**Kick-off: autonomous camera helicopter**

A university lab wants a small electric helicopter that takes off, holds its place, films and lands by itself. They will study flight control with it and change the software often. They order one aircraft; we build one this year.

**What it carries**
- The lab's own pocket camera: 240 g, 29 mm wide, 60 mm deep, 89 mm high.
- Its 1/4-20 thread is in the base, 16 mm ahead of the body's middle.
- Its screen swings out to 72 mm left of the middle, 53 to 60 mm above the base, and must stay open in flight.
- Rotor vibration must not spoil the picture.

**Targets**
- All-up mass with camera: 1,400 g.
- Main rotor lift: 22 N, for climbing and gusts.
- Flight time: 0.18 h at an average of 160 W, from an 11.1 V pack.
- It travels assembled in an estate car: main rotor no more than 900 mm across, and no part higher than 420 mm above the ground.

**Use**
- Dry days, light wind, mown grass (often damp) or asphalt.
- A pilot with an ordinary six-channel hobby transmitter must be able to take over at any moment, also after the autopilot has failed. The tail must stay damped then too.
- The motor must stop when its commands stop. Someone beside the aircraft must be able to keep it from starting.
- Students will break things: blades and sensors must come off with hand tools, and fasteners are metric.

We are a small prototype shop with machining, sheet cutting and bending, printers, a wood bench and electronics assembly. Outside firms do moulding, casting, heat treatment, gear cutting, grinding and surface finishing for us.

## Design

**What the brief asks in numbers**

1. **Load cases.** A first sum of the pieces gives about 1.6 kg, so I size for 15.7 N in hover and 22 N at full lift. I estimate 0.63 N m at the mast in hover at 1,420 rpm. Lift and torque both rise with speed squared, so 22 N needs 1,680 rpm and 0.88 N m. Top speed is 1,770 rpm.

**Lift from 160 W**

2. **Rotor 780 mm across.** Ideal hover power is 57 W; with real blades, gears and motor I expect about 140 W. A 500 mm rotor has an ideal power of 90 W, which at the same losses means about 220 W: too much. A 900 mm rotor would save 13%, but needs a boom 60 mm longer.

3. **Speed sets the lift; the blades have no collective pitch.** Collective needs a sliding swashplate and another servo. The price is slower height control.

4. **One gear stage of 11 to 1.** A 12-tooth brass pinion drives a 132-tooth acetal wheel, module 0.7. The motor gives 5 mN m per ampere, so hover takes 0.63 / (11 × 0.95 × 0.005) = 12 A and full lift 17 A, against 18 A rated. At 8 to 1 hover would take 16.6 A. The motor mount slides 0.5 mm each way to set the backlash.

**A head that a person can still fly**

5. **A stabiliser rotor above the blades.** Gyros alone could steady roll and pitch, but the pilot would need a second set of them to keep that help when the autopilot fails. The stabiliser is mechanical. Mixing arms give the blades a third of the swashplate's tilt and two thirds of the stabiliser's.

6. **Blades milled from polycarbonate,** which stays stiff in damp air. Each weighs about 46 g with its middle 175 mm from the mast, so it pulls 0.046 × 185² × 0.175 = 280 N at top speed. On the 4 mm flap sleeve that is 280 / (4 × 11) = 6.4 MPa in the nylon grip. Lag hinges let a blade swing back 80 degrees when it strikes something.

7. **Swashplate on an 11 mm ball.** Two servos of 0.26 N m on 12 mm horns push the swashplate with about 22 N each in mid-travel, and with up to 33 N at the end. Both at full throw would tilt it 17 degrees, where the mixing links bind, so both processors hold the tilt within 12 degrees in any direction.

**The tail**

8. **Driven from the mast by a 2 mm steel wire inside the boom.** A separate tail motor would add a second controller. Bevel gears turn the wire at 36/14 of the rotor's speed, at most 4,550 rpm. Four bushes leave spans of 146 mm, which whirl at about 11,400 rpm. With one bush fewer the spans are 219 mm and whirl at about 5,000 rpm: too close.

9. **Boom of 11 mm aluminium tube, 0.4 mm wall.** Tail thrust of 2 N at 405 mm from the clamp gives 24 MPa. Hover needs about 1.2 N.

10. **Pitch by a long rod under the boom.** At full pitch and top speed the servo needs about 0.11 N m, and pulls the rod with 0.11 / (0.008 × cos 32°) = 16 N. Toward negative pitch it has to push. A free 409 mm rod buckles at 6 N. A guide on the boom cuts the longest span to 260 mm, good for 14.5 N with pinned ends. A stalled servo pushes with up to 0.26 / (0.008 × cos 48°) = 49 N and bows the rod, so three evenly spaced guides must replace the one: spans of 102 mm carry 94 N. The compass must then go about 20 mm forward, clear of the middle guide.

**Frame and camera**

11. **Two 1 mm aluminium plates, 20 mm apart.** Where blocks tie them, they are about 330 times as stiff sideways as one 2 mm plate of the same weight. The mast's bearing blocks and the boom clamp are bolted between them; the servos sit in windows of the left plate, and the battery hangs outside.

12. **Camera ahead of the deck, not under it.** Under the deck, the 89 mm camera would lift the aircraft by 61 mm, to about 430 mm. In front it also balances the tail.

13. **Foam between aircraft and camera.** Four 60 mm foam rolls lie under the wooden rails. Two sticks through the rolls carry the camera's board, so vibration must cross the foam, which also cushions landings. Bolting the camera to the nose would be lighter but gives it the full shake.

**Who holds the controls**

14. **A second processor and a multiplexer.** They give servos and throttle to the pilot on his switch, or when the autopilot's heartbeat stops. Both processors read the tail gyro. A rocker switch in the deck opens the throttle line, and the speed controller stops the motor when pulses cease.

15. **Wiring.** Battery plug as isolator, 35 A fuse, 35 A controller; peak current is 27 A. The controller supplies 5 V. The 5 V computer has the only five-way plug, so no 3.3 V sensor's plug fits it. The compass sits in foam on the boom, far from the motor. Edging lines the wire windows.

**Making one aircraft**

No moulds pay for one set, so shapes follow cutters and printers.
- Plates, fin, deck, flat links: laser-cut; close holes are drilled in a jig.
- Head pieces, main wheel's blank, swashplate's body, bearing blocks: milled.
- Main blades: milled from both sides, the second on a bed of wax.
- Collars, bushes, sockets, the swashplate's ring and ball: turned. Mast and tail shaft: hardened steel, ground for their bearings.
- Gearbox halves, clamps, brackets, covers, tail blades: printed in ABS.
- Rails, sticks, camera board: cedar, hollowed from below.
- Bought: bevel gears, bearings, motor, servos, ball links, electronics except the autopilot's board, straps and fasteners.

**Assembly and service**

1. Fit blocks, motor and spacers to the right plate.
2. Pass the mast through crown wheel, bearings and collar; pin the main wheel.
3. Build the tail on the bench and push it in.
4. Close the frame with the left plate and its servos; set the backlash.
5. Add rocker, swashplate, head and rods.
6. Add struts, skids, deck, then the camera carriage.
7. Fit sensors and battery, and the blades last.

One M3 bolt releases each main blade. Sensors are taped and peel off; the compass is awkward to reach inside its foam roll, which needs a slit along it.

**Check against the brief**

- Mass 1,400 g: **missed**, about 1,600 g by estimate. Wood and foam are the first places to save, but together they weigh less than the missing 200 g. Does the lab accept 1,600 g, for which rotor and motor are sized?
- Lift 22 N: **to be tested**; the motor's rated 0.94 N m is only 7% above the estimated 0.88 N m. If more than 0.94 N m is measured, a larger motor is needed.
- 0.18 h at 160 W: the pack holds 11.1 × 3.3 = 36.6 Wh and the flight uses 28.8 Wh. With the usual fifth left in the pack only 29.3 Wh count, 2% more than that: **not shown**. The real draw is **to be tested**, and may ask for a larger pack.
- Rotor under 900 mm: **met**, 780 mm.
- Height under 420 mm: **met**, 342 mm level and 370 mm with the stabiliser on its stop, as long as the main blades lie down and aren't folded up.
- Camera: the thread fits and the screen opens, but its edge clears a cushion strap by only about 1 mm and may touch it: **missed**. A thicker camera shoe, with a screw as much longer, must keep it off the strap in flight, yet off the strut above it in a firm landing; the foam's give has to be measured for both, with the carriage hung up and in the drop test below. Picture steadiness is **to be tested**.
- Pilot takeover, damped tail, motor stop: provided in the circuit, **to be tested** on the ground first. But one 3.3 V regulator feeds sensors and both processors, so a shorted sensor would cut off the pilot too: the second processor and the multiplexer need their own.
- Takeoff, holding place and landing by itself: **to be tested**. Rotor wash upsets the barometer near the ground, so landing needs a range sensor, which isn't in the model yet.
- Landing on grass and asphalt: **to be tested**. Against damp, closed-cell foam and varnished cedar must be specified. The head of the camera's screw sits in a recess 7 mm deep in the camera board, and the 3/4 inch screw reaches 5 mm into the camera. Under the board the head would be only 4 mm above the ground, before the foam gives, and a firm landing uses that up. The board itself has 8 mm; a drop test must show whether the foam has to be firmer too.
- Hand tools and metric fasteners: **met**, except the camera's own thread and the compass in its unslit roll.

There is no freewheel, so a stopped motor drags the rotor down and the aircraft falls. A one-way clutch wouldn't save it, as the drag of blades at fixed pitch soon slows the rotor anyway; people must be kept out of the flight area.

Weak spots still open: the centre of gravity lies an estimated 4 to 5 mm behind the mast, so the battery must go about 27 mm forward; the canopy rod and the battery plug's leads are in its way there and must be moved. Blade flutter, estimated at 2,700 rpm, needs a careful run-up test.

The model that follows doesn't have the thicker shoe yet. Its release waits for that shoe, the other changes above and the lab's answer on mass.

design.py (build123d, millimetres) builds the pieces and their assembly, and ends with product, the parts list, where each made piece names the folder of its shop programs. Its other words: bodies: what moves as one, the first standing still; joins: how the copies of a body hold; joints: a tree, each at 0 in the pose drawn; stops: copies that meet at the end of a range; loops: pins that close a linkage; couples: gears, screws, belts and cables; cables: drawn only; order: each copy with the way it comes from, and how far; show: about six seconds of the product at work; yearly: how many are made in a year; spec: the ratings, loads, sizes and flows of such a product; drives: what moves each axis; tools: tool points with their payload; balances: it walks, flies, swims or balances. Part 1 of 4:

FILE: design.py
"""Autonomous camera helicopter: a fixed-pitch electric airframe on a wooden, foam-sprung camera carriage.

The nose points to -y, the aircraft's left to +x, and the mast stands at x = y = 0.
The rotor turns anticlockwise from above; the tail rotor's upper blade moves rearward, and it pushes the tail to the right.
"""
import math
from collections import namedtuple
from functools import cache

from build123d import *


# ---- Frame
HALF_GAP, PLATE_T = 10, 1
PLATE_BREAK = 0.2  # the edges of the plates' outlines and windows are broken so much on both sides
SKIN = HALF_GAP + PLATE_T
PLATE_Z, PLATE_H, PLATE_REAR, PLATE_R = 152, 61, 82, 2
NOSE_Y, NOSE_H, CREST_Y, CREST_H, CREST_FOOT_Y = -175, 54, (-97, -66), 79, -56
RIGHT_NOSE_Y = -123
LOW_ROW, MID_ROW, TOP_ROW = 5, 16, 56.5  # rows of screws above the plates' lower edge
M2_CLEAR, M3_CLEAR, M3_CLOSE, PILOT_D = 2.2, 3.4, 3.1, 1.7
FORMED_PILOT_D, FORMED_PITCH = 1.6, 0.8  # 2 mm thread-forming screws, which the plastic grips and locks
LOWER_SCREW_Y, UPPER_SCREW_Y, CLAMP_SCREW_Y, MOUNT_SCREW_Y = (-9.5, 9.5), (-25, 24), (35, 73), 30.5
STRUT_Y, NOSE_SPACER, CANOPY_ROD_AT = (-88, 70), (-112, 21), (-116, 56)
SPACER_D, CANOPY_ROD_L = 6, 125
WINDOW_R, WIRE_WINDOW, WIRE_WINDOWS = 4, (54, 17), {1: (-45, 40), -1: (-46, 13.5)}
GROMMET_WALL, GROMMET_LIP = 0.8, 1.5
RIGHT_WINDOWS = ((-42, 41, 64, 18), (13, 31, 38, 38), (72, 36, 12, 28), (-98, 41, 36, 18), (-108, 10, 20, 10))  # centre and size
NOSE_WINDOW = (-162.5, 28, 10, 42)  # under the nose strap
NOSE_SLOT, NOSE_HOLES, NOSE_SCREWS = (-131, 51, 7, 13), ((-138, 5), (-138, 20)), ((-116, 66), (-114, 48))
LOWER_BLOCK_L, LOWER_BLOCK_H, SEAT_RELIEF_D = 28, 10, 9
UPPER_Y, UPPER_WINDOW, UPPER_Z, UPPER_BOSS_D = (-30, 28), 20, (-18.5, 7, 11, 15, 23), 16  # foot, roof, shelf seat, top, boss; from the boom's axis
PINION_WAY_D, CROWN_WAY, UPPER_POCKET = 13.5, (32, 8.5), (16, (-28, -10), 4.5)
CLAMP_Y, CLAMP_Z, CLAMP_SLIT, CLAMP_TOP_Z, CLAMP_WAIST = (29, 79), (-18.5, 11), 0.4, 8.2, (29, 14)
PEG_HOLE, PEG_L = 3, 1.5  # pegs in the clamp and the gearbox key the boom

# ---- Main drive
MAST_D, MAST_BORE, MAST_Z = 5, 3, (133, 309)
MAIN_BEARING, TAIL_BEARING = (5, 6.9, 11, 5), (4, 5.6, 9, 4)  # 685, 684: bore, inner ring, outside, width
SWASH_BEARING, SPIDER_BEARING = (15, 17.4, 21, 4), (2, 3, 5, 2.5)  # 6702, MR52
MODULE, WHEEL_TEETH, PINION_TEETH, SHIFT, BACKLASH = 0.7, 132, 12, 0.3, 0.1
MOTOR_Y = MODULE * (WHEEL_TEETH + PINION_TEETH) / 2
WHEEL_Z, WHEEL_W, WHEEL_WEB, WHEEL_RIM_D, WHEEL_HUB_D, WHEEL_HUB_Z, SPOKES, SPOKE_W = 141, 7, 2.5, 86, 13, (-7, 7), 6, 5
WHEEL_PIN_Z, HUB_BOLT_Z = 137.5, 302.5
PINION_Z, PINION_W, PINION_HUB_D, PINION_HUB_L = 140, 9, 7, 5
COLLAR_D, COLLAR_L, COLLAR_NECK_L, RING_FACE_D = 11, 5, 1, 6.8
MOUNT_Y, MOUNT_T, MOUNT_H, MOUNT_BAY, MOUNT_HOLE_D = (26, 75), 4, 9, 30, 9
MOTOR_D, MOTOR_L, MOTOR_BASE_L, MOTOR_SHAFT_D, MOTOR_SHAFT_L, MOTOR_HOLES, MOTOR_FLAT = 28, 34, 7, 3.17, 21, 19, 1.3  # 28 mm motor face, M3 at 19
MOTOR_WINDOW_W = 22
MESH_TRAVEL = 0.5  # the motor mount slides so far each way to set the backlash

# ---- Servos and controls
SERVO_L, SERVO_W, SERVO_DEEP, SERVO_TOP, SERVO_TAB_T, SERVO_HOLES, SERVO_OFFSET = 30, 12, 20, 8, 2, 37, 6
HORN_L, HORN_SHORT, HORN_Z, HORN_T = 12, 8, 9.5, 2.5
HORN_ARMS = (HORN_L, HORN_L, HORN_SHORT)  # the hole that each servo's ball stands in
SERVOS = ((10, 184, -90), (28, 184, 90), (59, 198, 0))  # roll, pitch, tail: y, z, and the way to the output
BALL_D, BALL_H, BALL_TOP = 4.8, 3.5, 2  # swivel ball links, 4.8 mm ball on M2
EYE_D, EYE_T, SHANK_D, SHANK_L, ROD_SHORT = 7.4, 2.6, 4, 13, 7
ROD_D, ROD_THREAD, ROD_BEND_R = 1.8, 7, 4
ROLL_ROD_RISE, ROLL_ROD_KINK, ROLL_ROD_SET = 25, 41, 11
ROLL_ROD_TURN = 50  # the set points so far from the left toward the tail
ARM_T, ARM_W, PIVOT_HOLE, PLAY, M2_DEPTH = 3, 5.6, 3, 0.1, 5.2
PIVOT_D, PIVOT_BORE, PIVOT_FLANGE_D, PIVOT_FLANGE_T = 2.95, 2.05, 4.8, 0.4  # the links turn on flanged bushes
PIVOT_GAP = PIVOT_FLANGE_T + PLAY
PIVOT_L = PIVOT_GAP + ARM_T + PLAY
LINK_L, LINK_WAIST = 12, 3
ROCKER_ARM, ROCKER_NOTCH, ROCKER_X = 12, 7, (3, SKIN + HORN_Z + HORN_T)
POST_X, POST_W, POST_FOOT_T, POST_SCREW_X = -13, 7, 3, (-7, 2)

# ---- Swashplate
SWASH_Z, SWASH_BALL_R, RING_BALL_R = 270, 30, 17.5
SWASH_ARM_Z, SWASH_LUG_L, SWASH_ARM_W, SWASH_FLANGE_D, SWASH_RELIEF = (-8, -4.5), 4, 6, 20, (1.2, 2.5)
RING_Z, RING_LIP_D, RING_CROWN_D = (-2.5, 7), 19.5, 22
STALK_D, STALK_BORE, STALK_SHOULDER_D, STALK_SHOULDER_L, STALK_SPIGOT_L, STALK_BALL_D, STALK_TOP = 8, 6.6, 9.5, 10, 8, 11, 3.5
SOCKET_D, SOCKET_L, SOCKET_PLAY, LEDGE_D, LEDGE_T, STALK_WAY_D = 13, 2.2, 0.03, 11.5, 1.3, 14.5

# ---- Rotor head, with X along the blades
AZIMUTH, CONING, DROOP, GRIP_PITCH = 15, 3, 6, 5
FOLLOWER_Z, PITCH_Z, TEETER_Z, STABILISER_Z = 291, 315, 327, 336
HUB_W, HUB_T, HUB_Z, HUB_EDGE_R, TEETER_TRAVEL = 14, 13, (287, 330), 2, 15
PITCH_PLATE_T, PITCH_RING, PITCH_OPENING, PITCH_WAIST, PITCH_ARM_W, LINK_WAY_D, PITCH_PIN_L = 7, (24, 25), (14.2, 17), 18, 5, 10, 26
LAG_X, LAG_END_R, FLAP_X = 35, 6, 52
HINGE_SLEEVE_D, HINGE_HOLE, LAG_SLEEVE_L = 4, 4.03, 13
WAVE_WASHER, WAVE_WASHER_GAP = (3.2, 7, 0.5), 0.7  # DIN 137 M3
GRIP_W, GRIP_H, GRIP_FORK_H, GRIP_FORK_L, GRIP_WEB, GRIP_END_R, GRIP_FILLET, DROOP_TAB = 11, 11, 13.6, 6.5, 3, 5, 1.5, (12, 4)
TEETER_T, TEETER_H, TEETER_LUG_Y = 6, 6, (6.6, 12)
MIX_LINK_Y, MIX_PIVOT_Y, MIX_T = 27, 37, 4.6
MIX_X = TEETER_T / 2 + PIVOT_GAP + MIX_T
STABILISER_LINK_X, CAP_D, CAP_T = 20, 13, 2.5
FOLLOWER_OPENING, FOLLOWER_WALL = 20, 3
STABILISER_ROD_D, STABILISER_R, WEIGHT_D, WEIGHT_L, SPAR_D, SPAR_BORE = 2, 112, 5, 8, (5.8, 4.6), 2.3
ROD_FLAT, ROD_FLAT_L = 0.8, 3  # seats for set screws on 2 mm rods
PADDLE_SCREW_R, PADDLE_BOSS, PADDLE_NUT_TOP, PADDLE_NUT_SLOT = 36, (7, 7, 5), 3.4, (4.1, 4.8, 1.7)
ROTOR_R, ROOT_BACK, ROOT_L, ROOT_SLOT_W, ROOT_SLOT_L, ROOT_RELIEF_D = 390, 7, 12, 11.4, 6.2, 3.2
TRAILING_EDGE, MAIN_TRAILING_EDGE = 1, 0.6
# Blade sections: station, leading edge, chord, thickness, camber, twist, and how square the section is
MAIN_BLADE = ((12, 12.5, 25, 11, 0, 0, 1), (20, 12.8, 28, 9.2, 0.2, 2, 0.85), (30, 13.5, 37, 6, 1.3, 7, 0.4), (44, 14.5, 47, 4.6, 2.6, 10, 0.1),
              (62, 15.5, 54, 4, 3.3, 10, 0), (74, 15.8, 56, 3.9, 3.5, 10, 0), (88, 16, 57, 3.8, 3.6, 10, 0), (106, 15.8, 56, 3.7, 3.5, 9.7, 0),
              (125, 15.5, 54, 3.5, 3.3, 9, 0), (148, 15, 51.5, 3.3, 3, 8, 0), (170, 14.5, 49, 3.2, 2.7, 7, 0), (198, 13.8, 45.5, 3, 2.3, 6, 0),
              (225, 13, 42, 2.8, 2, 5, 0), (254, 12.2, 38.5, 2.5, 1.7, 4, 0), (282, 11.5, 35, 2.3, 1.4, 3, 0), (310, 10.8, 31.5, 2, 1.2, 2.5, 0),
              (ROTOR_R - FLAP_X, 10, 28, 1.8, 1, 2, 0))
STABILISER_BLADE = ((41, 7, 20, 2, 0, 8, 0), (51, 10, 44, 2, 0, 8, 0), (STABILISER_R, 9, 40, 1.8, 0, 8, 0))
TAIL_BLADE = ((27, 4, 8, 2.9, 0, 0, 1), (33, 7, 19, 2.8, 0.6, 2, 0.4), (43, 10, 33, 2.5, 1.8, 5, 0), (57, 11.5, 39, 2.2, 2.2, 3, 0),
              (78, 10.5, 36, 1.9, 2, 0, 0), (100, 8, 27, 1.6, 1.4, -2, 0))

# ---- Boom and tail
BOOM_D, BOOM_WALL, BOOM_Z, BOOM_FRONT, TAIL_Y = 11, 0.4, 223, CLAMP_Y[0], 484
MOUTH_D, MOUTH_ANGLE = 10.4, 15  # lead-in for the bushes' O-rings at each end of the boom
WIRE_D, WIRE_FLAT = 2, 0.6
BUSHES, BUSH_D, BUSH_L, BUSH_BORE, BUSH_GROOVE, BUSH_RING = 3, 10, 6, 2.1, (7.6, 2), (7.5, 1.5)  # O-ring 7.5 x 1.5, squeezed by 13%: it centres the bush and seals nothing
PINION_BUSH_FLANGE_D = 16
BEVEL_MODULE, CROWN_TEETH, BEVEL_TEETH, BEVEL_FACE, BEVEL_BACKLASH = 0.8, 36, 14, 2.8, 0.12
CROWN_HUB, TAIL_PINION_HUB, BEVEL_HUB = (12, 4), (6, 19), (5.6, 11.5)  # diameter, and the end's distance from the apex
WIRE_ENDS, WIRE_FLAT_ENDS = (11, TAIL_Y - 3.5), (TAIL_PINION_HUB[1], TAIL_Y - BEVEL_HUB[1])
WIRE_END_PLAY = 0.2
BOOM_REAR = TAIL_Y - BEVEL_HUB[1] - WIRE_END_PLAY
WIRE_TURN = 90 - AZIMUTH * CROWN_TEETH / BEVEL_TEETH
BOX_D, BOX_ROOM_D, BOX_X, BOX_SLEEVE_D, BOX_SLEEVE_L, BOX_LIP_D, BOX_BOSS_D, FIN_PAD_L = 17, 13.6, (-12, 16.5), 16, 44, 7.5, 5.6, 14
BOX_SCREWS = ((-38, 8.2), (-38, -8.2), (-18, 8.2), (-18, -8.2), (11.2, 0))
BOX_BOSS_X, BOX_SLIT = (-8.5, 7), 0.1
BOX_SHOULDER, BOX_PEG_Y, BOX_DOWELS, BOX_DOWEL_L, BOX_DOWEL_BOSS = (8, 1.7), -28, ((2.5, 9), (2.5, -9)), 8, (4.8, 11)
TAIL_BEARING_X = (-11, 11.5)
TAIL_SHAFT_D, TAIL_SHAFT_BORE, TAIL_SHAFT_X, TAIL_SHAFT_FLAT, TAIL_FLAT_X = 4, 2.2, (-11, 32.5), 1.7, 3.5
TAIL_SHOULDER_D, TAIL_END_PLAY = 4.8, 0.15  # the tail shaft's shoulder touches a 684 bearing's inner ring only
TAIL_HUB_X, TAIL_HUB_D, TAIL_HUB_L, SPINDLE_D, SPINDLE_R, TAIL_SPACER_D = 28, 9, 10, 3.5, 13.2, 5.5
TAIL_GRIP_W, TAIL_GRIP_R, TAIL_SLOT_R, TAIL_BOLT_R, TAIL_ROOT_T, HEAD_POCKET_D = 8, 26, 17, 22, 3, 5.3
WASHER = (2.2, 5, 0.3)  # ISO 7089 M2
TAIL_HORN_L, TAIL_HORN_R, TAIL_PITCH = 9, (6, 10.5), 10  # the pitch for hover
SPIDER_HUB_D, SPIDER_RECESS, SPIDER_LIP_D = 11, (7.5, 2), 4
PUSH_ROD_X, ROD_COLLAR_D, ROD_COLLAR_L, ROD_COLLAR_NECK_L = (-24, 52), 6, 3.5, 1.3
CRANK_X, CRANK_Z, CRANK_T, CRANK_SHORT, CRANK_LONG, CRANK_LUG, CRANK_PIN_L = -19, 206.5, 5, 11, 21, (8, 4.4), 8
SHOE_W, SHOE_L, SHOE_TOP, SHOE_SLOT, SHOE_EDGE_R = 7, 9, 5, (2.1, 5), 1.5
FIN_T, FIN_R = 1.2, 5
FIN = ((-70, -2), (-38, 37), (-16, 37), (-28, -4), (4, -119), (-26, -119))  # from the tail shaft
FIN_TAPE_Z, FIN_TAPE_TENT, FIN_LAMPS = (-38, -19), 28, ((-47, -39), (-34, -39))
LAMP_FLANGE_D, LAMP_LEGS = 5.8, (3, 0.5, 4)  # 5 mm LED
ROD_GUIDE_Y, ROD_GUIDE_L, ROD_GUIDE_EYE = 325, 8, 5

# ---- Landing gear and camera carriage
BRACKET_L, BRACKET_WALL, BRACKET_Z, BRACKET_RIB, CAP_SCREWS, STRUT_CAP_T = 18, 3.9, (-15, -3, 21), 2.5, ((-9, -5), (9, 5)), 4
STRUT_D, STRUT_SLOPE, STRUT_BEND_R, STRUT_SHORT = 2.5, 34, 8, 5.2
SKID_D, SKID_WALL, SKID_Y, SLEEVE_D, FITTING_L, FITTING_REACH = 7, 0.4, (-104, 99), 11, 14, 18
RAIL_X, RAIL_W, RAIL_H, RAIL_L, RAIL_Z = 88, 13, 27, 270, 59
SKID_Z = RAIL_Z + RAIL_H + SLEEVE_D / 2
STRUT_Z = PLATE_Z + BRACKET_Z[0]
STRUT_HALF_TOP = RAIL_X - (STRUT_Z - SKID_Z) / math.tan(math.radians(STRUT_SLOPE))
STRUT_LEG = (STRUT_Z - SKID_Z) / math.sin(math.radians(STRUT_SLOPE)) - STRUT_SHORT
TIE_Y, TIE_W, TIE_T = (-65, 84.5), 3.6, 1
LAMP_Y = {1: (-75, 17, 92), -1: (-98, 17, 92)}
LAMP_HOLDER_L, LAMP_H = 6, 12
CUSHION_D, CUSHION_BORE, CUSHION_X, CUSHION_Y = 60, 24, (54, 115), 112
STRAP_W, STRAP_T, TAPE_T = 20, 1.5, 0.2
BOARD_W, BOARD_T, BOARD_Y, BOARD_Z = 105, 12, (-160, 135), 8
BOARD_RIM, BOARD_SKIN, BOARD_BOSS_D, BATTEN_WALL, HOLLOW_R = 2.5, 2, 22, 1.8, 3.5
CAMERA_SINK, CAMERA_SCREW_L = (13, 7), 19.05  # the recess keeps the screw's head off the ground
RAIL_HOLLOWS, FRONT_STICK_HOLLOWS, REAR_STICK_HOLLOWS = ((0, 258),), ((-78, 64), (78, 64)), ((-78, 64), (0, 60), (78, 64))  # middle and length
STRIP_HOLLOWS = ((12, 38),)
FRONT_STICK, REAR_STICK, STICK_SCREW_X = (26, 7), (19, 16), 38
DECK_T, DECK_Y, SLAT_Y = 1.5, (-60, 82), (88, 101)
DECK_WINDOW, DECK_WINDOW_X, DECK_WINDOW_Y, DECK_MIDDLE_WINDOWS = (32, 63), 63, (-23, 45), ((-24, 72, 58), (32, 66, 14), (62, 24, 18))
NAME_STRIP, NAME_STRIP_Y = (254, 25, 0.3), -5
CAMERA, CAMERA_Y, CAMERA_SCREW_Y, SHOE_PAD = (29, 60, 89), -98, -114, (50, 2)  # 1/4-20 tripod thread
LENS_D, LENS_L, LENS_Z, SCREEN, SCREEN_AT = 27, 12, 64, (48, 40, 7), (24, -22, 53)
SEAM, SHOE_LIP_T, SHOE_LAYERS = 0.5, 3, 3

# ---- Electrics
BATTERY, BATTERY_Y, BATTERY_Z, BATTERY_PAD, BATTERY_STRAP_Y = (28, 100, 44), -59, 179, (5, 90, 20), (-86, -42)
FUSE, FUSE_AT = (6, 19, 13), (-103, 187)
BATTERY_PLUG, BATTERY_PLUG_AT, BALANCE_PLUG, BALANCE_PLUG_AT = (8, 22, 13), (-20, -151, 182), (4.5, 12, 12), (-22, -108, 243)
GUARD_WALL, GUARD_L, GUARD_TOP, GUARD_SCREW, PLUG_SHELF_T, PLUG_SHELF_Y, PLUG_TIE_Y, PLUG_TIE_W = 2, 6, 193, (-120, 182), 2.5, (-149, -139), -144, 2.5
STOP_AT, STOP_BODY = (-32, 68), (19, 12.7, 11)  # 21 x 15 snap-in rocker switch
CONTROLLER, CONTROLLER_AT = (10, 25, 46), (-64, 158)
RECEIVER, RECEIVER_AT, NOSE_STRAP_Y = (8, 36, 46), (-152, 177), (-170, -155)
STRIP, STRIP_Y, STRIP_Z, STRIP_SCREW_Y, STRIP_SCREW_Z = (10.5, 27, 69), -81.5, 203, -88, (216, 225)
POD, POD_R, POD_WALL, POD_Y, POD_Z, POD_PAD_T, POD_TAPE_Z, POD_TAPE_X = (23, 32, 40), 8, 1.2, -74, 250, 3, (238, 256), (1, 12)
SHELF_W, SHELF_T, SHELF_Y, SHELF_TAIL, RISER, RISER_Y, GPS, GPS_Y = 32, 5, (14, 128), (16, 22), (32, 56), 80, (22, 40, 12), 72
SHELF_WINDOW, SHELF_FRONT_WINDOW = (16, 44), (38, 20, 24)
SHELF_SCREW_Y, SHELF_SCREW_L = 73, 6.5
GYRO, GYRO_Y = (22, 30, 14), 200
ROLL_D, ROLL_BORE, ROLL_Y, ROLL_AT, ROLL_TAPE_Y, ROLL_LAMP = 60, 36, (217, 313), (5, 211.5), (255, 288), (-12, 208)
COMPASS, COMPASS_Y = (12, 40, 4), 262
PCB, PCB_R, PCB_Y, PCB_HOLES, PCB_LIFT = (92, 58, 1), 3, -24, (82, 48), 5
COMPUTER, COMPUTER_AT, RADIO, RADIO_AT = (80, 20, 7), (0, 32), (33, 25, 5), (0, 62)
XH_PITCH, XH_WAYS = 2.5, {2: "Two", 3: "Three", 4: "Four", 5: "Five"}  # JST XH sockets
# Sockets on the autopilot: pins, and the middle of their row. The computer's gives 5 V, and has five ways so that no 3.3 V sensor's plug fits it
SOCKETS = {"controller": (3, -29, 22), "roll": (3, -17.4, 22), "pitch": (3, -5.8, 22), "tail": (3, 5.8, 22), "receiver": (3, 17.4, 22), "gyro": (3, 29, 22),
           "computer": (5, -25.25, -22), "position": (4, -8, -22), "compass": (4, 8, -22), "inertial": (4, 24, -22),
           "left lamps": (2, 39, 7), "tail lamps": (2, 39, -7), "right lamps": (2, -39, 7), "shutter": (2, -39, -7), "pack": (2, 39, -15.5), "stop": (2, -39, 15.5)}

X, Y, Z = Vector(1, 0, 0), Vector(0, 1, 0), Vector(0, 0, 1)
UP = (Align.CENTER, Align.CENTER, Align.MIN)
CUT = Mode.SUBTRACT
PITCH = {2: 0.4, 2.5: 0.45, 3: 0.5}
LEAD_IN = 0.3
SLIP, BOND = 0.02, 0.04  # play of push fits and of bonded seats
BORED_PRESS, REAMED_PRESS = 0.05, 0.03  # interference in plastics
NYLON_PRESS = 0.1  # still grips when the nylon has taken up water
BOTH = (1, -1)


# ---------------------------------------------------------------- Features that many pieces share
Drilling = namedtuple("Drilling", "kind d at way depth")


def drilled(d, at, way, depth):
    return Drilling("drill", d, Vector(at), way, depth)


def reamed(d, at, way, depth):
    return Drilling("ream", d, Vector(at), way, depth)


def tapped(d, at, way, depth):
    return Drilling("tap", d, Vector(at), way, depth)


def piloted(at, way, depth):
    return drilled(FORMED_PILOT_D, at, way, depth)


def cut_holes(holes):
    """Tapped holes run on at the core size for two pitches; reamed ones have a lead-in."""
    for hole in holes:
        with Locations(Plane(hole.at, z_dir=hole.way)):
            Cylinder(hole.d / 2, hole.depth, align=UP, mode=CUT)
            if hole.kind == "tap":
                Cylinder((hole.d - PITCH[hole.d]) / 2, hole.depth + 2 * PITCH[hole.d], align=UP, mode=CUT)
            if hole.kind == "ream":
                Cone(hole.d / 2 + LEAD_IN, hole.d / 2, LEAD_IN, align=UP, mode=CUT)


def block(xs, ys, zs, mode=Mode.ADD):
    """A box between two limits on each axis; a single number is a width about 0."""
    limits = [v if isinstance(v, tuple) else (-v / 2, v / 2) for v in (xs, ys, zs)]
    with Locations(tuple(sum(v) / 2 for v in limits)):
        Box(*(abs(b - a) for a, b in limits), mode=mode)


def boss(d, at, way, length, mode=Mode.ADD):
    with Locations(Plane(at, z_dir=way)):
        Cylinder(d / 2, length, align=UP, mode=mode)


def polygon(points):
    """A face through the points, whichever way round they run."""
    area = sum(a[0] * b[1] - a[1] * b[0] for a, b in zip(points, [*points[1:], points[0]]))
    return Polygon(*(points if area > 0 else points[::-1]), align=None)


def turned(profile):
    """A solid of revolution about z from (diameter, z) corners."""
    with BuildPart() as part:
        with BuildSketch(Plane.XZ):
            polygon([(d / 2, z) for d, z in profile])
        revolve(axis=Axis.Z)
    return part.part


def sleeve(bore, d, length, edge=LEAD_IN):
    return [(bore, 0), (d - 2 * edge, 0), (d, edge), (d, length - edge), (d - 2 * edge, length), (bore, length)]


def collar(bore, neck_d, neck_l, d, length, edge=LEAD_IN):
    """Its neck touches a bearing's inner ring only."""
    return [(bore, 0), (neck_d, 0), (neck_d, neck_l), *((d, z + neck_l) for d, z in sleeve(bore, d, length, edge)[1:])]


def band(inside, thickness, width):
    """Tape, strap or tie drawn tight round an outline."""
    with BuildPart() as part:
        with BuildSketch():
            add(inside)
            offset(amount=thickness)
            add(inside, mode=CUT)
        extrude(amount=width / 2, both=True)
    return part.part


def sin(degrees):
    return math.sin(math.radians(degrees))


def cos(degrees):
    return math.cos(math.radians(degrees))


def flank(teeth, module, shift, backlash, addendum=1):
    """(radius, half the tooth's angle) at the root, then at three points of the involute."""
    pitch_r = module * teeth / 2
    base_r, root_r, tip_r = pitch_r * cos(20), pitch_r - (1.25 - shift) * module, pitch_r + (addendum + shift) * module
    thickness = module * (math.pi / 2 + 2 * shift * sin(20) / cos(20)) - backlash

    def involute(r):
        angle = math.acos(min(base_r / r, 1))
        return math.tan(angle) - angle

    low_r = max(base_r, root_r)
    return [(r, thickness / 2 / pitch_r + involute(pitch_r) - involute(r)) for r in (root_r, low_r, (low_r + tip_r) / 2, tip_r)]


def toothed(teeth, points):
    """The outline of a wheel with a tooth on +x."""
    def at(k, n, side):
        r, angle = points[n][0], 2 * math.pi * k / teeth + side * points[n][1]
        return r * math.cos(angle), r * math.sin(angle)

    with BuildSketch() as outline:
        with BuildLine():
            edges = []
            for k in range(teeth):
                for side in BOTH:
                    if points[1][0] - points[0][0] > 0.01:
                        edges.append(Edge.make_line(at(k, 0, side), at(k, 1, side)))
                    edges.append(Edge.make_three_point_arc(*(at(k, n, side) for n in (1, 2, 3))))
                edges += [Edge.make_line(at(k, 3, -1), at(k, 3, 1)), Edge.make_line(at(k, 0, 1), at(k + 1, 0, -1))]
            add(edges)
        make_face()
    return outline.sketch


def bevel(teeth, mate, hub):
    """A straight bevel wheel with its apex at the origin and its hub toward -z."""
    cone = math.degrees(math.atan2(teeth, mate))
    reach = BEVEL_MODULE * teeth / 2 / sin(cone)
    toe = 1 - BEVEL_FACE / reach
    heel = [(r * cos(cone), reach / cos(cone) - r * sin(cone), half / cos(cone)) for r, half in flank(teeth / cos(cone), BEVEL_MODULE, 0, BEVEL_BACKLASH, 0.9)]
    (root_r, root_z, _), (tip_r, tip_z, _) = heel[0], heel[-1]
    back = root_z + 1
    with BuildPart() as wheel:
        for depth in (toe * tip_z - 0.5, back):
            add(toothed(teeth, [(r * depth / z, half) for r, z, half in heel]).face().moved(Pos(0, 0, -depth)))
        loft(ruled=True)
        rim = [(2 * root_r * toe, -root_z * toe), (2.02 * tip_r * toe, -tip_z * toe), (2.02 * tip_r, -tip_z), (2 * root_r - 0.2, -root_z - 0.1), (2 * root_r - 0.2, -back)]
        add(turned([(0, -root_z * toe), *rim, (0, -back)]), mode=Mode.INTERSECT)
        boss(hub[0], (0, 0, -back), -Z, hub[1] - back)
    return wheel.part


def aerofoil(station, lead, chord, thickness, camber, twist, square, edge=TRAILING_EDGE, count=40):
    """A blade section across x, nose toward +y, thickest at a quarter of its chord, blended with the root's rounded rectangle."""
    points = []
    for k in range(1 - count // 2, count // 2):
        c, s = cos(360 * k / count), sin(360 * k / count)
        f = (1 - c) / 2
        half = 1.54 * thickness * math.sqrt(f) * (1 - f) ** 1.5 + edge / 2 * f
        full = (abs(c) ** 5 + abs(s) ** 5) ** -0.2
        y = lead - chord * ((1 - square) * f + square * (1 - c * full) / 2)
        z = (1 - square) * (math.copysign(half, s) + 4 * camber * f * (1 - f) - camber / 2) + square * thickness / 2 * s * full
        points.append((station, y, z + y * sin(twist) / cos(twist)))
    skin = Edge.make_spline([Vector(p) for p in points], parameters=list(range(len(points))))
    return Face(Wire([skin, Edge.make_line(points[-1], points[0])]))


def bent_wire(d, corners, radius):
    with BuildPart() as wire:
        with BuildLine() as path:
            FilletPolyline(*corners, radius=radius)
        with BuildSketch(Plane(corners[0], z_dir=Vector(corners[1]) - Vector(corners[0]))):
            Circle(d / 2)
        sweep(path=path.line)
    return wire.part


# ---------------------------------------------------------------- Frame
FRAME_SCREWS = [*((y, LOW_ROW) for y in (*LOWER_SCREW_Y, MOUNT_SCREW_Y)), *((y, TOP_ROW) for y in UPPER_SCREW_Y), NOSE_SPACER]
BRACKET_SCREWS = [(y, row) for y in STRUT_Y for row in (LOW_ROW, MID_ROW)]
CLAMP_BOLTS = [(y, TOP_ROW) for y in CLAMP_SCREW_Y]
SPACERS = [NOSE_SPACER, *(at for at in BRACKET_SCREWS if at != (STRUT_Y[1], LOW_ROW))]
SERVO_SCREWS = [(y + s * SERVO_HOLES / 2 * cos(turn), z + s * SERVO_HOLES / 2 * sin(turn)) for y, z, turn in SERVOS for s in BOTH]


MOUNT_SCREWS = [(y, LOW_ROW) for y in (MOUNT_SCREW_Y, STRUT_Y[1])]
BLOCK_SCREWS = [*((y, LOW_ROW) for y in LOWER_SCREW_Y), *((y, TOP_ROW) for y in UPPER_SCREW_Y)]
PLATE_HOLES = [drilled(M3_CLOSE, (y, row, PLATE_T), -Z, PLATE_T + 1) for y, row in BLOCK_SCREWS]


def frame_plate(outline, windows, holes=(), small_holes=()):
    """Close holes line up the bearing blocks; slots let the motor be set to the main wheel."""
    plain = [at for at in (*FRAME_SCREWS, *BRACKET_SCREWS) if at not in (*MOUNT_SCREWS, *BLOCK_SCREWS)]
    with BuildPart() as plate:
        with BuildSketch() as flat:
            polygon(outline)
            fillet(flat.vertices(), PLATE_R)
            with Locations(*plain, *CLAMP_BOLTS, CANOPY_ROD_AT, *holes):
                Circle(M3_CLEAR / 2, mode=CUT)
            with Locations(*MOUNT_SCREWS):
                SlotCenterToCenter(2 * MESH_TRAVEL, M3_CLOSE + PLAY, mode=CUT)
            with Locations(*small_holes):
                Circle(M2_CLEAR / 2, mode=CUT)
            for y, z, width, height, radius in windows:
                with Locations((y, z)):
                    RectangleRounded(width, height, radius, mode=CUT)
        extrude(amount=PLATE_T)
        cut_holes(PLATE_HOLES)
    return plate.part


def motor_window(over):
    return MOTOR_Y, MOUNT_T + (MOTOR_L + over - 1) / 2, MOTOR_WINDOW_W, MOTOR_L + over + 1, 1


def make_left_plate():
    outline = [(NOSE_Y, 0), (PLATE_REAR, 0), (PLATE_REAR, PLATE_H), (CREST_FOOT_Y, PLATE_H), (CREST_Y[1], CREST_H), (CREST_Y[0], CREST_H), (NOSE_Y, NOSE_H)]
    bays = [(y, z - PLATE_Z, *(size + 0.6 for size in ((SERVO_W, SERVO_L) if turn else (SERVO_L, SERVO_W))), 0.5) for y, z, turn in SERVOS]
    return frame_plate(outline, [(*WIRE_WINDOWS[1], *WIRE_WINDOW, WINDOW_R), (*NOSE_SLOT, 3), (*NOSE_WINDOW, WINDOW_R), motor_window(4), *bays],
                       [(STRIP_SCREW_Y, z - PLATE_Z) for z in STRIP_SCREW_Z], [*((y, z - PLATE_Z) for y, z in SERVO_SCREWS), *NOSE_HOLES, *NOSE_SCREWS])


def make_right_plate():
    outline = [(RIGHT_NOSE_Y, 0), (PLATE_REAR, 0), (PLATE_REAR, PLATE_H), (RIGHT_NOSE_Y, PLATE_H)]
    slots = [(y, BATTERY_Z - PLATE_Z - 1, STRAP_W + 2, 3, 1) for y in BATTERY_STRAP_Y]
    return frame_plate(outline, [motor_window(1), *slots, *((*window, WINDOW_R) for window in ((*WIRE_WINDOWS[-1], *WIRE_WINDOW), *RIGHT_WINDOWS))],
                       small_holes=[(GUARD_SCREW[0], GUARD_SCREW[1] - PLATE_Z)])


def side_screws(places, depth=7.8):
    return [tapped(3, (s * HALF_GAP, y, z), -s * X, depth) for y, z in places for s in BOTH]


LOWER_BLOCK_HOLES = [reamed(MAIN_BEARING[2] - NYLON_PRESS, (0, 0, LOWER_BLOCK_H), -Z, MAIN_BEARING[3]), *side_screws([(y, LOW_ROW) for y in LOWER_SCREW_Y])]


def make_lower_block():
    """Carries the lower bearing from above; the collar rests on it."""
    with BuildPart() as part:
        with BuildSketch():
            RectangleRounded(2 * HALF_GAP, LOWER_BLOCK_L, 1.5)
        extrude(amount=LOWER_BLOCK_H)
        boss(SEAT_RELIEF_D, (0, 0, 0), Z, LOWER_BLOCK_H, CUT)
        cut_holes(LOWER_BLOCK_HOLES)
    return part.part


POST_Y = SWASH_BALL_R - ROCKER_ARM
UPPER_SHOULDER = (0, 0, CROWN_WAY[1] + MAIN_BEARING[3])
UPPER_BLOCK_HOLES = [*side_screws([(y, PLATE_Z + TOP_ROW - BOOM_Z) for y in UPPER_SCREW_Y]),
                     *(drilled(PINION_WAY_D, (0, y, 0), s * Y, abs(y) - UPPER_WINDOW + 1) for y, s in zip(UPPER_Y, BOTH)),
                     reamed(STALK_D, (0, 0, UPPER_Z[4]), -Z, UPPER_Z[4] - CROWN_WAY[1]), reamed(MAIN_BEARING[2] - NYLON_PRESS, (0, 0, CROWN_WAY[1]), Z, MAIN_BEARING[3]),
                     *(tapped(2, (x, POST_Y, UPPER_Z[2]), -Z, 5) for x in POST_SCREW_X)]


def make_upper_block():
    """Bridges the crown wheel; carries the upper bearing from below and the swashplate's stalk from above."""
    foot, roof, seat, top, crest = UPPER_Z
    front, rear = UPPER_Y
    with BuildPart() as part:
        with BuildSketch(Plane.YZ):
            polygon([(front, foot), (-UPPER_WINDOW, foot), (-UPPER_WINDOW, roof), (UPPER_WINDOW, roof), (UPPER_WINDOW, foot), (rear, foot),
                     (rear, seat), (SHELF_Y[0] - 1, seat), (SHELF_Y[0] - 1, top), (front, top)])
        extrude(amount=HALF_GAP, both=True)
        block(2 * HALF_GAP, CROWN_WAY[0], (0, CROWN_WAY[1]), CUT)
        boss(UPPER_BOSS_D, (0, 0, top), Z, crest - top)
        width, (near, far), depth = UPPER_POCKET
        with BuildSketch(Plane.XY.offset(top)):
            with Locations((0, (near + far) / 2)):
                RectangleRounded(width, far - near, 3)
        extrude(amount=-depth, mode=CUT)
        with Locations(UPPER_SHOULDER):
            Cone(SEAT_RELIEF_D / 2, 0, SEAT_RELIEF_D / 2, align=UP, mode=CUT)  # clears the bearing's inner ring
        cut_holes(UPPER_BLOCK_HOLES)
    return part.part


CLAMP_MIDDLE = sum(CLAMP_Y) / 2
CLAMP_HOLES = [drilled(d, (HALF_GAP, y - CLAMP_MIDDLE, z), -X, HALF_GAP) for y in CLAMP_SCREW_Y for d, z in ((M3_CLEAR, PLATE_Z + TOP_ROW - BOOM_Z), (M2_CLEAR, CLAMP_TOP_Z))]


def peg(side, y):
    """Stands in the boom's seat, and enters a hole in its wall."""
    boss(PEG_HOLE - PLAY, (side * (BOOM_D / 2 - PEG_L), y, 0), side * X, PEG_L + 0.5)


def make_boom_clamp():
    length = CLAMP_Y[1] - CLAMP_Y[0]
    with BuildPart() as part:
        with BuildSketch(Plane.YZ.offset(HALF_GAP)):
            with Locations((0, sum(CLAMP_Z) / 2)):
                RectangleRounded(length, CLAMP_Z[1] - CLAMP_Z[0], 1.5)
        extrude(amount=CLAMP_SLIT / 2 - HALF_GAP)
        block(2 * HALF_GAP, CLAMP_WAIST[0], (CLAMP_Z[0], -CLAMP_WAIST[1] / 2), CUT)
        block(2 * HALF_GAP, CLAMP_WAIST[0], (CLAMP_WAIST[1] / 2, CLAMP_Z[1]), CUT)
        with Locations(*((HALF_GAP, 0, s * CLAMP_WAIST[1] / 2) for s in BOTH)):
            Box(CLAMP_WAIST[1] / 2, CLAMP_WAIST[0], CLAMP_WAIST[1] / 2, rotation=(0, 45, 0), mode=CUT)
        boss(BOOM_D, (0, -length / 2, 0), Y, length, CUT)
        peg(1, 0)
        cut_holes(CLAMP_HOLES)
    return part.part


MOTOR_SCREW_Y = [s * MOTOR_HOLES / 2 for s in BOTH]
MOUNT_HOLES = [*side_screws([(y - MOTOR_Y, row) for y, row in MOUNT_SCREWS]), *(drilled(M3_CLOSE, (0, y, MOUNT_T), -Z, MOUNT_T + 1) for y in MOTOR_SCREW_Y)]


def make_motor_mount():
    with BuildPart() as part:
        block(2 * HALF_GAP, tuple(y - MOTOR_Y for y in MOUNT_Y), (0, MOUNT_H))
        block(2 * HALF_GAP, MOUNT_BAY, (MOUNT_T, MOUNT_H), CUT)
        boss(MOUNT_HOLE_D, (0, 0, 0), Z, MOUNT_T, CUT)
        cut_holes(MOUNT_HOLES)
    return part.part


FRAME_SPACER = sleeve(3, SPACER_D, 2 * HALF_GAP)
CANOPY_SPACER = sleeve(M3_CLEAR, SPACER_D, 2 * HALF_GAP)


def make_frame_spacer():
    return turned(FRAME_SPACER)


def make_canopy_spacer():
    return turned(CANOPY_SPACER)


# ---------------------------------------------------------------- Main drive
MAST = sleeve(MAST_BORE, MAST_D, MAST_Z[1] - MAST_Z[0])
MAST_HOLES = [*(drilled(2, (MAST_D / 2, 0, z - MAST_Z[0]), -X, MAST_D + 1) for z in (WHEEL_PIN_Z, BOOM_Z)), drilled(2.05, (0, -MAST_D / 2, HUB_BOLT_Z - MAST_Z[0]), Y, MAST_D + 1)]


def make_mast():
    with BuildPart() as part:
        add(turned(MAST))
        cut_holes(MAST_HOLES)
    return part.part


COLLAR = collar(MAST_D + SLIP, RING_FACE_D, COLLAR_NECK_L, COLLAR_D, COLLAR_L)
COLLAR_SCREW_Z = COLLAR_NECK_L + COLLAR_L / 2
COLLAR_HOLES = [tapped(3, (COLLAR_D / 2, 0, COLLAR_SCREW_Z), -X, COLLAR_D / 2)]


def make_mast_collar():
    with BuildPart() as part:
        add(turned(COLLAR))
        cut_holes(COLLAR_HOLES)
    return part.part


WHEEL_HOLES = [reamed(MAST_D + SLIP, (0, 0, WHEEL_HUB_Z[0]), Z, WHEEL_HUB_Z[1] - WHEEL_HUB_Z[0] + 1), drilled(2, (WHEEL_HUB_D / 2, 0, WHEEL_PIN_Z - WHEEL_Z), -X, WHEEL_HUB_D + 1)]


def make_main_wheel(teeth=True):
    profile = flank(WHEEL_TEETH, MODULE, -SHIFT, BACKLASH)
    with BuildPart() as part:
        with BuildSketch():
            add(toothed(WHEEL_TEETH, profile)) if teeth else Circle(profile[-1][0])
        extrude(amount=WHEEL_W)
        boss(WHEEL_RIM_D, (0, 0, WHEEL_WEB), Z, WHEEL_W, CUT)
        with BuildSketch() as windows:
            Circle(WHEEL_RIM_D / 2 - WHEEL_WEB)
            Circle(WHEEL_HUB_D, mode=CUT)
            with PolarLocations(WHEEL_RIM_D / 4, SPOKES):
                Rectangle(WHEEL_RIM_D / 2, SPOKE_W, mode=CUT)
            fillet(windows.vertices(), 3)
        extrude(amount=WHEEL_WEB, mode=CUT)
        boss(WHEEL_HUB_D, (0, 0, WHEEL_HUB_Z[0]), Z, WHEEL_HUB_Z[1] - WHEEL_HUB_Z[0])
        cut_holes(WHEEL_HOLES)
    return part.part


PINION_FLANK = flank(PINION_TEETH, MODULE, SHIFT, BACKLASH)
PINION_BORE = 3.18  # 1/8 inch motor shaft
PINION_HOLES = [tapped(2, (PINION_HUB_D / 2, 0, -PINION_HUB_L / 2), -X, PINION_HUB_D / 2 - 0.5)]


def make_motor_pinion():
    with BuildPart() as part:
        extrude(toothed(PINION_TEETH, PINION_FLANK), PINION_W, dir=Z)
        boss(PINION_HUB_D, (0, 0, 0), -Z, PINION_HUB_L)
        boss(PINION_BORE, (0, 0, -PINION_HUB_L), Z, PINION_HUB_L + PINION_W, CUT)
        cut_holes(PINION_HOLES)
    return part.part


CROWN_HOLES = [reamed(MAST_D + SLIP, (0, 0, CROWN_HUB[1]), -Z, CROWN_HUB[1] + CROWN_WAY[1] + 1), reamed(2, (CROWN_HUB[0] / 2, 0, 0), -X, CROWN_HUB[0] + 1)]


def make_crown_wheel():
    """Hangs over its pinion with the hub among its teeth; the neck on its back carries the rotor's lift to the upper bearing, and sets the mesh."""
    with BuildPart() as part:
        add(bevel(CROWN_TEETH, BEVEL_TEETH, (RING_FACE_D, CROWN_WAY[1])))
        boss(CROWN_HUB[0], (0, 0, CROWN_HUB[1]), -Z, CROWN_HUB[1] + UPPER_Z[1])
        cut_holes(CROWN_HOLES)
    return part.part


def keyed_bevel(mate, hub, shaft, flat):
    """A small bevel wheel whose bore has a flat on +x, and is tight on its shaft."""
    with BuildPart() as part:
        add(bevel(BEVEL_TEETH, mate, hub))
        with BuildSketch():
            Circle((shaft - SLIP) / 2)
            with Locations((flat + shaft / 2, 0)):
                Rectangle(shaft, 2 * shaft, mode=CUT)
        extrude(amount=-hub[1], mode=CUT)
    return part.part


def make_tail_pinion():
    return keyed_bevel(CROWN_TEETH, TAIL_PINION_HUB, WIRE_D, WIRE_FLAT)


def make_wire_bevel():
    return keyed_bevel(BEVEL_TEETH, BEVEL_HUB, WIRE_D, WIRE_FLAT)


def make_shaft_bevel():
    return keyed_bevel(BEVEL_TEETH, BEVEL_HUB, TAIL_SHAFT_D, TAIL_SHAFT_FLAT)


# ---------------------------------------------------------------- Swashplate and its controls
STALK_Z = BOOM_Z + UPPER_Z[4] - SWASH_Z
STALK_NECK_Z = -math.sqrt(STALK_BALL_D**2 - STALK_D**2) / 2
STALK = [(STALK_D - 2 * LEAD_IN, STALK_Z - STALK_SPIGOT_L), (STALK_D + BORED_PRESS, STALK_Z - STALK_SPIGOT_L + LEAD_IN), (STALK_D + BORED_PRESS, STALK_Z), (STALK_SHOULDER_D, STALK_Z),
         (STALK_SHOULDER_D, STALK_Z + STALK_SHOULDER_L), (STALK_D, STALK_Z + STALK_SHOULDER_L + 3), (STALK_D, STALK_NECK_Z)]


def make_swash_stalk():
    """The swashplate tilts on its ball; the spigot is knurled. The mast has room in it to bend under 2.5 N m, which is 8 degrees of disc tilt in hover."""
    with BuildPart() as part:
        Sphere(STALK_BALL_D / 2)
        block(STALK_BALL_D, STALK_BALL_D, (STALK_TOP, STALK_BALL_D), CUT)
        add(turned([(0, STALK[0][1]), *STALK[:-1], (STALK_D, 0), (0, 0)]))
        boss(STALK_BORE, (0, 0, STALK_TOP), -Z, STALK_TOP - STALK[0][1], CUT)
    return part.part


SOCKET = sleeve(0, SOCKET_D + REAMED_PRESS, SOCKET_L, 0.2)


def make_swash_socket():
    with BuildPart() as part:
        add(turned(SOCKET))
        Sphere(STALK_BALL_D / 2 + SOCKET_PLAY, mode=CUT)
    return part.part


SWASH_LUG_R = SWASH_BALL_R - BALL_H
SWASH_ARMS = (X, Y)  # roll, pitch
SWASH_BODY_HOLES = [reamed(SOCKET_D, (0, 0, SOCKET_L), -Z, 2 * SOCKET_L), *(tapped(2, way * SWASH_LUG_R, -way, SWASH_LUG_L + 1) for way in SWASH_ARMS)]


def make_swash_body():
    """The sockets are pressed down onto a ledge, and meet at the ball's equator."""
    low, high = SWASH_ARM_Z
    with BuildPart() as part:
        with BuildSketch(Plane.XY.offset(low)) as star:
            Circle(SWASH_FLANGE_D / 2)
            with PolarLocations(SWASH_LUG_R / 2, 2, 0, 180):
                Rectangle(SWASH_LUG_R, SWASH_ARM_W)
            fillet([v for v in star.vertices() if math.hypot(v.X, v.Y) < SWASH_FLANGE_D / 2 + 1], 3)
        extrude(amount=high - low)
        with BuildSketch(Plane.XY.offset(high)):
            with PolarLocations(SWASH_LUG_R - SWASH_LUG_L / 2, 2, 0, 180):
                Rectangle(SWASH_LUG_L, SWASH_ARM_W)
        extrude(amount=SOCKET_L - high)
        with BuildSketch(Plane.XY.offset(low)):
            with PolarLocations(SWASH_LUG_R, 2, 0, 180):
                Rectangle(2 * SWASH_RELIEF[0], SWASH_ARM_W)
        extrude(amount=SWASH_RELIEF[1], mode=CUT)
        boss(SWASH_BEARING[1] - 0.4, (0, 0, high), Z, -SWASH_BEARING[3] / 2 - high)
        boss(SWASH_BEARING[0] - BOND, (0, 0, high), Z, SOCKET_L - high)
        boss(LEDGE_D, (0, 0, low), Z, SOCKET_L - low, CUT)
        boss(STALK_WAY_D, (0, 0, low), Z, -SOCKET_L - LEDGE_T - low, CUT)
        cut_holes(SWASH_BODY_HOLES)
    return part.part


RING_D = 2 * (RING_BALL_R - BALL_H)
RING_BALLS = (-Y, Y, -X)  # mixing links, follower
RING_SEAT = [(RING_LIP_D, RING_Z[1]), (RING_LIP_D, SWASH_BEARING[3] / 2), (SWASH_BEARING[2] + BOND, SWASH_BEARING[3] / 2),
             (SWASH_BEARING[2] + BOND, RING_Z[0] + LEAD_IN), (SWASH_BEARING[2] + 2 * LEAD_IN, RING_Z[0])]
RING = [(RING_D, RING_Z[0]), (RING_D, -RING_Z[0]), (RING_CROWN_D, RING_Z[1])]
RING_HOLES = [tapped(2, way * RING_D / 2, -way, 4.5) for way in RING_BALLS]


def make_swash_ring():
    with BuildPart() as part:
        add(turned([*RING_SEAT, *RING]))
        cut_holes(RING_HOLES)
    return part.part


def lever(points, holes, thickness=ARM_T):
    """A flat arm through its points, round at the ends."""
    with BuildPart() as part:
        with BuildSketch() as flat:
            for a, b in zip(points, points[1:]):
                SlotCenterPoint((Vector(a) + Vector(b)) / 2, b, ARM_W)
            if len(points) > 2:
                fillet(flat.vertices().sort_by_distance((ARM_W, ARM_W))[0], 2)
        extrude(amount=thickness)
        cut_holes(holes)
    return part.part


def through(kind, d, x, y=0, thickness=ARM_T):
    return kind(d, (x, y, thickness), -Z, thickness + 1)


ROCKER_Z = 2 * SWASH_Z - FOLLOWER_Z

POST_CHEEKS = (ROCKER_X[0] + ARM_T + PIVOT_GAP, ROCKER_X[1] - ARM_T - PIVOT_GAP)
LINK_SEAT = ARM_T / 2 + PIVOT_GAP
ROCKER_HOLES = [*(drilled(PIVOT_HOLE, (x, 0, 0), s * X, ARM_T + 1) for x, s in zip(ROCKER_X, BOTH)), *(piloted((x, ROCKER_ARM, 0), s * X, M2_DEPTH) for x, s in zip((LINK_SEAT, ROCKER_X[1]), BOTH))]


def make_rocker():
    """Lifts the swashplate's rear arm, and keeps the swashplate from turning."""
    with BuildPart() as part:
        with BuildSketch(Plane.YZ.offset(ROCKER_X[0])):
            SlotCenterPoint((ROCKER_ARM / 2, 0), (0, 0), ARM_W)
        extrude(amount=ROCKER_X[1] - ROCKER_X[0])
        block((ROCKER_X[0] + ARM_T, ROCKER_X[1] - ARM_T), 2 * ROCKER_NOTCH, ARM_W, CUT)
        boss(ARM_W, (LINK_SEAT, ROCKER_ARM, 0), X, ARM_T)
        cut_holes(ROCKER_HOLES)
    return part.part


SHELF_Z = BOOM_Z + UPPER_Z[2]
POST_Z = SHELF_Z + SHELF_T
POST_H = ROCKER_Z - POST_Z
POST_HOLES = [*(tapped(2, (x, POST_H, 0), s * X, M2_DEPTH) for x, s in zip(POST_CHEEKS, BOTH)), *(drilled(M2_CLEAR, (x, POST_FOOT_T, 0), -Y, POST_FOOT_T + 1) for x in POST_SCREW_X)]


def make_rocker_post():
    """Its foot takes the rocker's couple, 0.6 N m when the servo stalls, at 80 MPa."""
    with BuildPart() as part:
        with BuildSketch() as flat:
            inner, outer = POST_CHEEKS
            top = POST_H + ARM_W / 2
            polygon([(POST_X, 0), (SHELF_W / 2, 0), (outer, POST_H / 2), (outer, top), (inner, top), (inner, POST_FOOT_T), (POST_X, POST_FOOT_T)])
            fillet(flat.vertices().sort_by_distance((inner, POST_FOOT_T))[0], 2)
        extrude(amount=POST_W / 2, both=True)
        cut_holes(POST_HOLES)
    return part.part


# ---------------------------------------------------------------- Rotor head
HUB_HOLES = [reamed(MAST_D + SLIP, (0, 0, HUB_Z[0] - PITCH_Z), Z, MAST_Z[1] - HUB_Z[0] + 1), drilled(2.05, (0, -HUB_T / 2, HUB_BOLT_Z - PITCH_Z), Y, HUB_T + 1),
             reamed(3 - REAMED_PRESS, (HUB_W / 2, 0, 0), -X, HUB_W + 1), reamed(2 - REAMED_PRESS, (HUB_W / 2, 0, TEETER_Z - PITCH_Z), -X, HUB_W + 1),
             *(piloted((0, s * HUB_T / 2, FOLLOWER_Z - PITCH_Z), -s * Y, HUB_T / 2 - 1) for s in BOTH)]


def make_hub():
    """The floor of its slot stops the teeter."""
    floor = TEETER_Z - HUB_T / 2 * sin(TEETER_TRAVEL) / cos(TEETER_TRAVEL) - TEETER_H / 2 / cos(TEETER_TRAVEL)
    with BuildPart() as part:
        with BuildSketch(Plane.XY.offset(HUB_Z[0] - PITCH_Z)):
            Rectangle(HUB_W, HUB_T)
        extrude(amount=HUB_Z[1] - HUB_Z[0])
        block(TEETER_T + 2 * PLAY, HUB_T, (floor - PITCH_Z, HUB_Z[1] - PITCH_Z), CUT)
        fillet(part.edges().filter_by(Axis.Y).group_by(Axis.Z)[-1].filter_by(lambda e: abs(e.center().X) > TEETER_T), HUB_EDGE_R)
        chamfer(part.edges().filter_by(Axis.Y).group_by(Axis.Z)[-1].filter_by(lambda e: abs(e.center().X) < TEETER_T / 2 + 2 * PLAY), LEAD_IN)
        cut_holes(HUB_HOLES)
    return part.part


PITCH_PLATE_HOLES = [*(drilled(3.1, (s * (LAG_X + LAG_END_R), 0, 0), -s * X, LAG_X + LAG_END_R - HUB_W / 2 + 1) for s in BOTH),
                     *(reamed(HINGE_HOLE, (s * LAG_X, 0, PITCH_PLATE_T / 2), -Z, PITCH_PLATE_T + 1) for s in BOTH),
                     *(piloted((s * MIX_X, s * MIX_LINK_Y, 0), -s * X, M2_DEPTH) for s in BOTH)]


def make_pitch_plate():
    """Rocks round the hub on a dowel that is tight in the hub; its chamfered ends lead into the grips."""
    quarter = [(LAG_X, LAG_END_R), (STABILISER_LINK_X + 4, PITCH_WAIST / 2), (PITCH_RING[0] / 2 + 3, PITCH_WAIST / 2), (PITCH_RING[0] / 2 - 2, PITCH_RING[1] / 2)]
    with BuildPart() as part:
        with BuildSketch() as flat:
            half = [*((x, -y) for x, y in quarter[::-1]), *quarter, (PITCH_ARM_W / 2, PITCH_RING[1] / 2),
                    (PITCH_ARM_W / 2, MIX_LINK_Y - ARM_W / 2), (MIX_X, MIX_LINK_Y - ARM_W / 2), (MIX_X, MIX_LINK_Y + ARM_W / 2), (-PITCH_ARM_W / 2, MIX_LINK_Y + ARM_W / 2), (-PITCH_ARM_W / 2, PITCH_RING[1] / 2)]
            polygon([(s * x, s * y) for s in BOTH for x, y in half])
            fillet([v for v in flat.vertices() if abs(v.X) < LAG_X - 1 and abs(v.Y) < MIX_LINK_Y and abs(abs(v.X) - MIX_X) > 0.01], 2)
            with GridLocations(2 * LAG_X, 0, 2, 1):
                Circle(LAG_END_R)
            RectangleRounded(*PITCH_OPENING, 1.5, mode=CUT)
            with GridLocations(2 * STABILISER_LINK_X, 0, 2, 1):
                Circle(LINK_WAY_D / 2, mode=CUT)
        extrude(amount=PITCH_PLATE_T / 2, both=True)
        chamfer([edge for face in part.faces().filter_by(Plane.XY) for edge in face.outer_wire().edges()], LEAD_IN)
        cut_holes(PITCH_PLATE_HOLES)
    return part.part


FLAP_ARM = FLAP_X - LAG_X
LAG_AXIS_IN_GRIP = Vector(0, sin(GRIP_PITCH), cos(GRIP_PITCH))
GRIP_HOLES = [reamed(HINGE_HOLE, LAG_AXIS_IN_GRIP * GRIP_FORK_H / 2, -LAG_AXIS_IN_GRIP, GRIP_FORK_H + 1), reamed(HINGE_HOLE, (FLAP_ARM, GRIP_W / 2, 0), -Y, GRIP_W + 1)]
GRIP_FORK_END = GRIP_FORK_L + GRIP_WEB


def make_grip():
    """Its fork is set at the built-in pitch to the flap bolt, and pinches the pitch plate; the tab under the tongue carries the blade at rest, below its flapping in flight."""
    fork, r = Plane((0, 0, 0), x_dir=X, z_dir=LAG_AXIS_IN_GRIP), GRIP_H / 2
    fork_foot = GRIP_FORK_H / 2 / cos(GRIP_PITCH) + GRIP_W / 2 * sin(GRIP_PITCH) / cos(GRIP_PITCH)
    drooped = Pos(FLAP_ARM, 0) * Rot(0, 0, -DROOP)
    throat = (2 * math.sqrt(r * GRIP_FILLET), GRIP_FILLET - r)
    tab = [tuple((drooped * Pos(corner)).position)[:2] for corner in (throat, (throat[0], -r), (DROOP_TAB[0], -r), (DROOP_TAB[0], 1 - r - DROOP_TAB[1]), (0, -r - DROOP_TAB[1]))]
    with BuildPart() as part:
        with BuildSketch(fork):
            with Locations((-GRIP_W / 2, 0)):
                Rectangle(GRIP_FORK_END + GRIP_W / 2, 2 * GRIP_W, align=(Align.MIN, Align.CENTER))
        extrude(amount=GRIP_FORK_H / 2, both=True)
        with BuildSketch():
            with Locations((-GRIP_W / 2, 0)):
                RectangleRounded(2 * FLAP_ARM, GRIP_W, GRIP_END_R, align=(Align.MIN, Align.CENTER))
        extrude(amount=GRIP_FORK_H, both=True, mode=Mode.INTERSECT)
        with BuildSketch(Plane.XZ):
            with Locations((FLAP_ARM, 0)):
                Circle(r)
            polygon([(GRIP_FORK_END, r), (FLAP_ARM, r), (FLAP_ARM, 0), *tab, (GRIP_FORK_END, -fork_foot)])
            with Locations(tab[0]):
                Circle(GRIP_FILLET, mode=CUT)
        extrude(amount=GRIP_W / 2, both=True)
        with BuildSketch(fork):
            Rectangle(2 * GRIP_FORK_L, 2 * GRIP_W)
        extrude(amount=PITCH_PLATE_T / 2, both=True, mode=CUT)
        cut_holes(GRIP_HOLES)
    return part.part


ROOT_W = MAIN_BLADE[0][2]
BLADE_HOLES = [reamed(HINGE_HOLE, (0, -ROOT_W / 2, 0), Y, ROOT_W + 1)]


def make_lag_sleeve():
    """Shorter than the fork, so that the wave washer presses the fork on the pitch plate."""
    return tube(HINGE_SLEEVE_D, M3_CLOSE, LAG_SLEEVE_L)


def make_flap_sleeve():
    """Takes the bolt's squeeze, and keeps its thread off grip and blade."""
    return tube(HINGE_SLEEVE_D, M3_CLOSE, ROOT_W)


def main_blade_sections():
    return [aerofoil(*row, MAIN_TRAILING_EDGE) for row in MAIN_BLADE]


def make_main_blade():
    """7% thick, with its mass at 42% of the chord, in a plastic that stays stiff in damp air: flutter sets in at 2,700 rpm, 1.5 times the top speed."""
    with BuildPart() as part:
        sections = main_blade_sections()
        loft(sections)
        extrude(sections[0], ROOT_L + ROOT_BACK, dir=-X)
        with BuildSketch():
            with Locations((ROOT_SLOT_L - ROOT_L, 0)):
                Rectangle(2 * ROOT_L, ROOT_SLOT_W)
            with Locations(*((ROOT_SLOT_L, s * (ROOT_SLOT_W - ROOT_RELIEF_D) / 2) for s in BOTH)):
                Circle(ROOT_RELIEF_D / 2)  # the cutter runs out past the corners
        extrude(amount=ROOT_W, both=True, mode=CUT)
        cut_holes(BLADE_HOLES)
    return part.part


ROD_HEIGHT = STABILISER_Z - TEETER_Z
TEETER_HOLES = [reamed(2.03, (TEETER_T / 2, 0, 0), -X, TEETER_T + 1), *(piloted((s * TEETER_T / 2, s * MIX_PIVOT_Y, 0), -s * X, TEETER_T + 1) for s in BOTH),
                drilled(2.05, (0, TEETER_LUG_Y[1], ROD_HEIGHT), -Y, 2 * TEETER_LUG_Y[1] + 0.5)]


def make_teeter():
    inner, outer = TEETER_LUG_Y
    with BuildPart() as part:
        with BuildSketch(Plane.YZ) as side:
            SlotCenterToCenter(2 * MIX_PIVOT_Y, TEETER_H)
            with GridLocations(inner + outer, 0, 2, 1):
                Rectangle(outer - inner, ROD_HEIGHT + TEETER_H / 2, align=(Align.CENTER, Align.MIN))
            fillet([v for v in side.vertices() if abs(v.X) < outer + 1 and v.Y > 0], 1.5)
        extrude(amount=TEETER_T / 2, both=True)
        cut_holes(TEETER_HOLES)
    return part.part
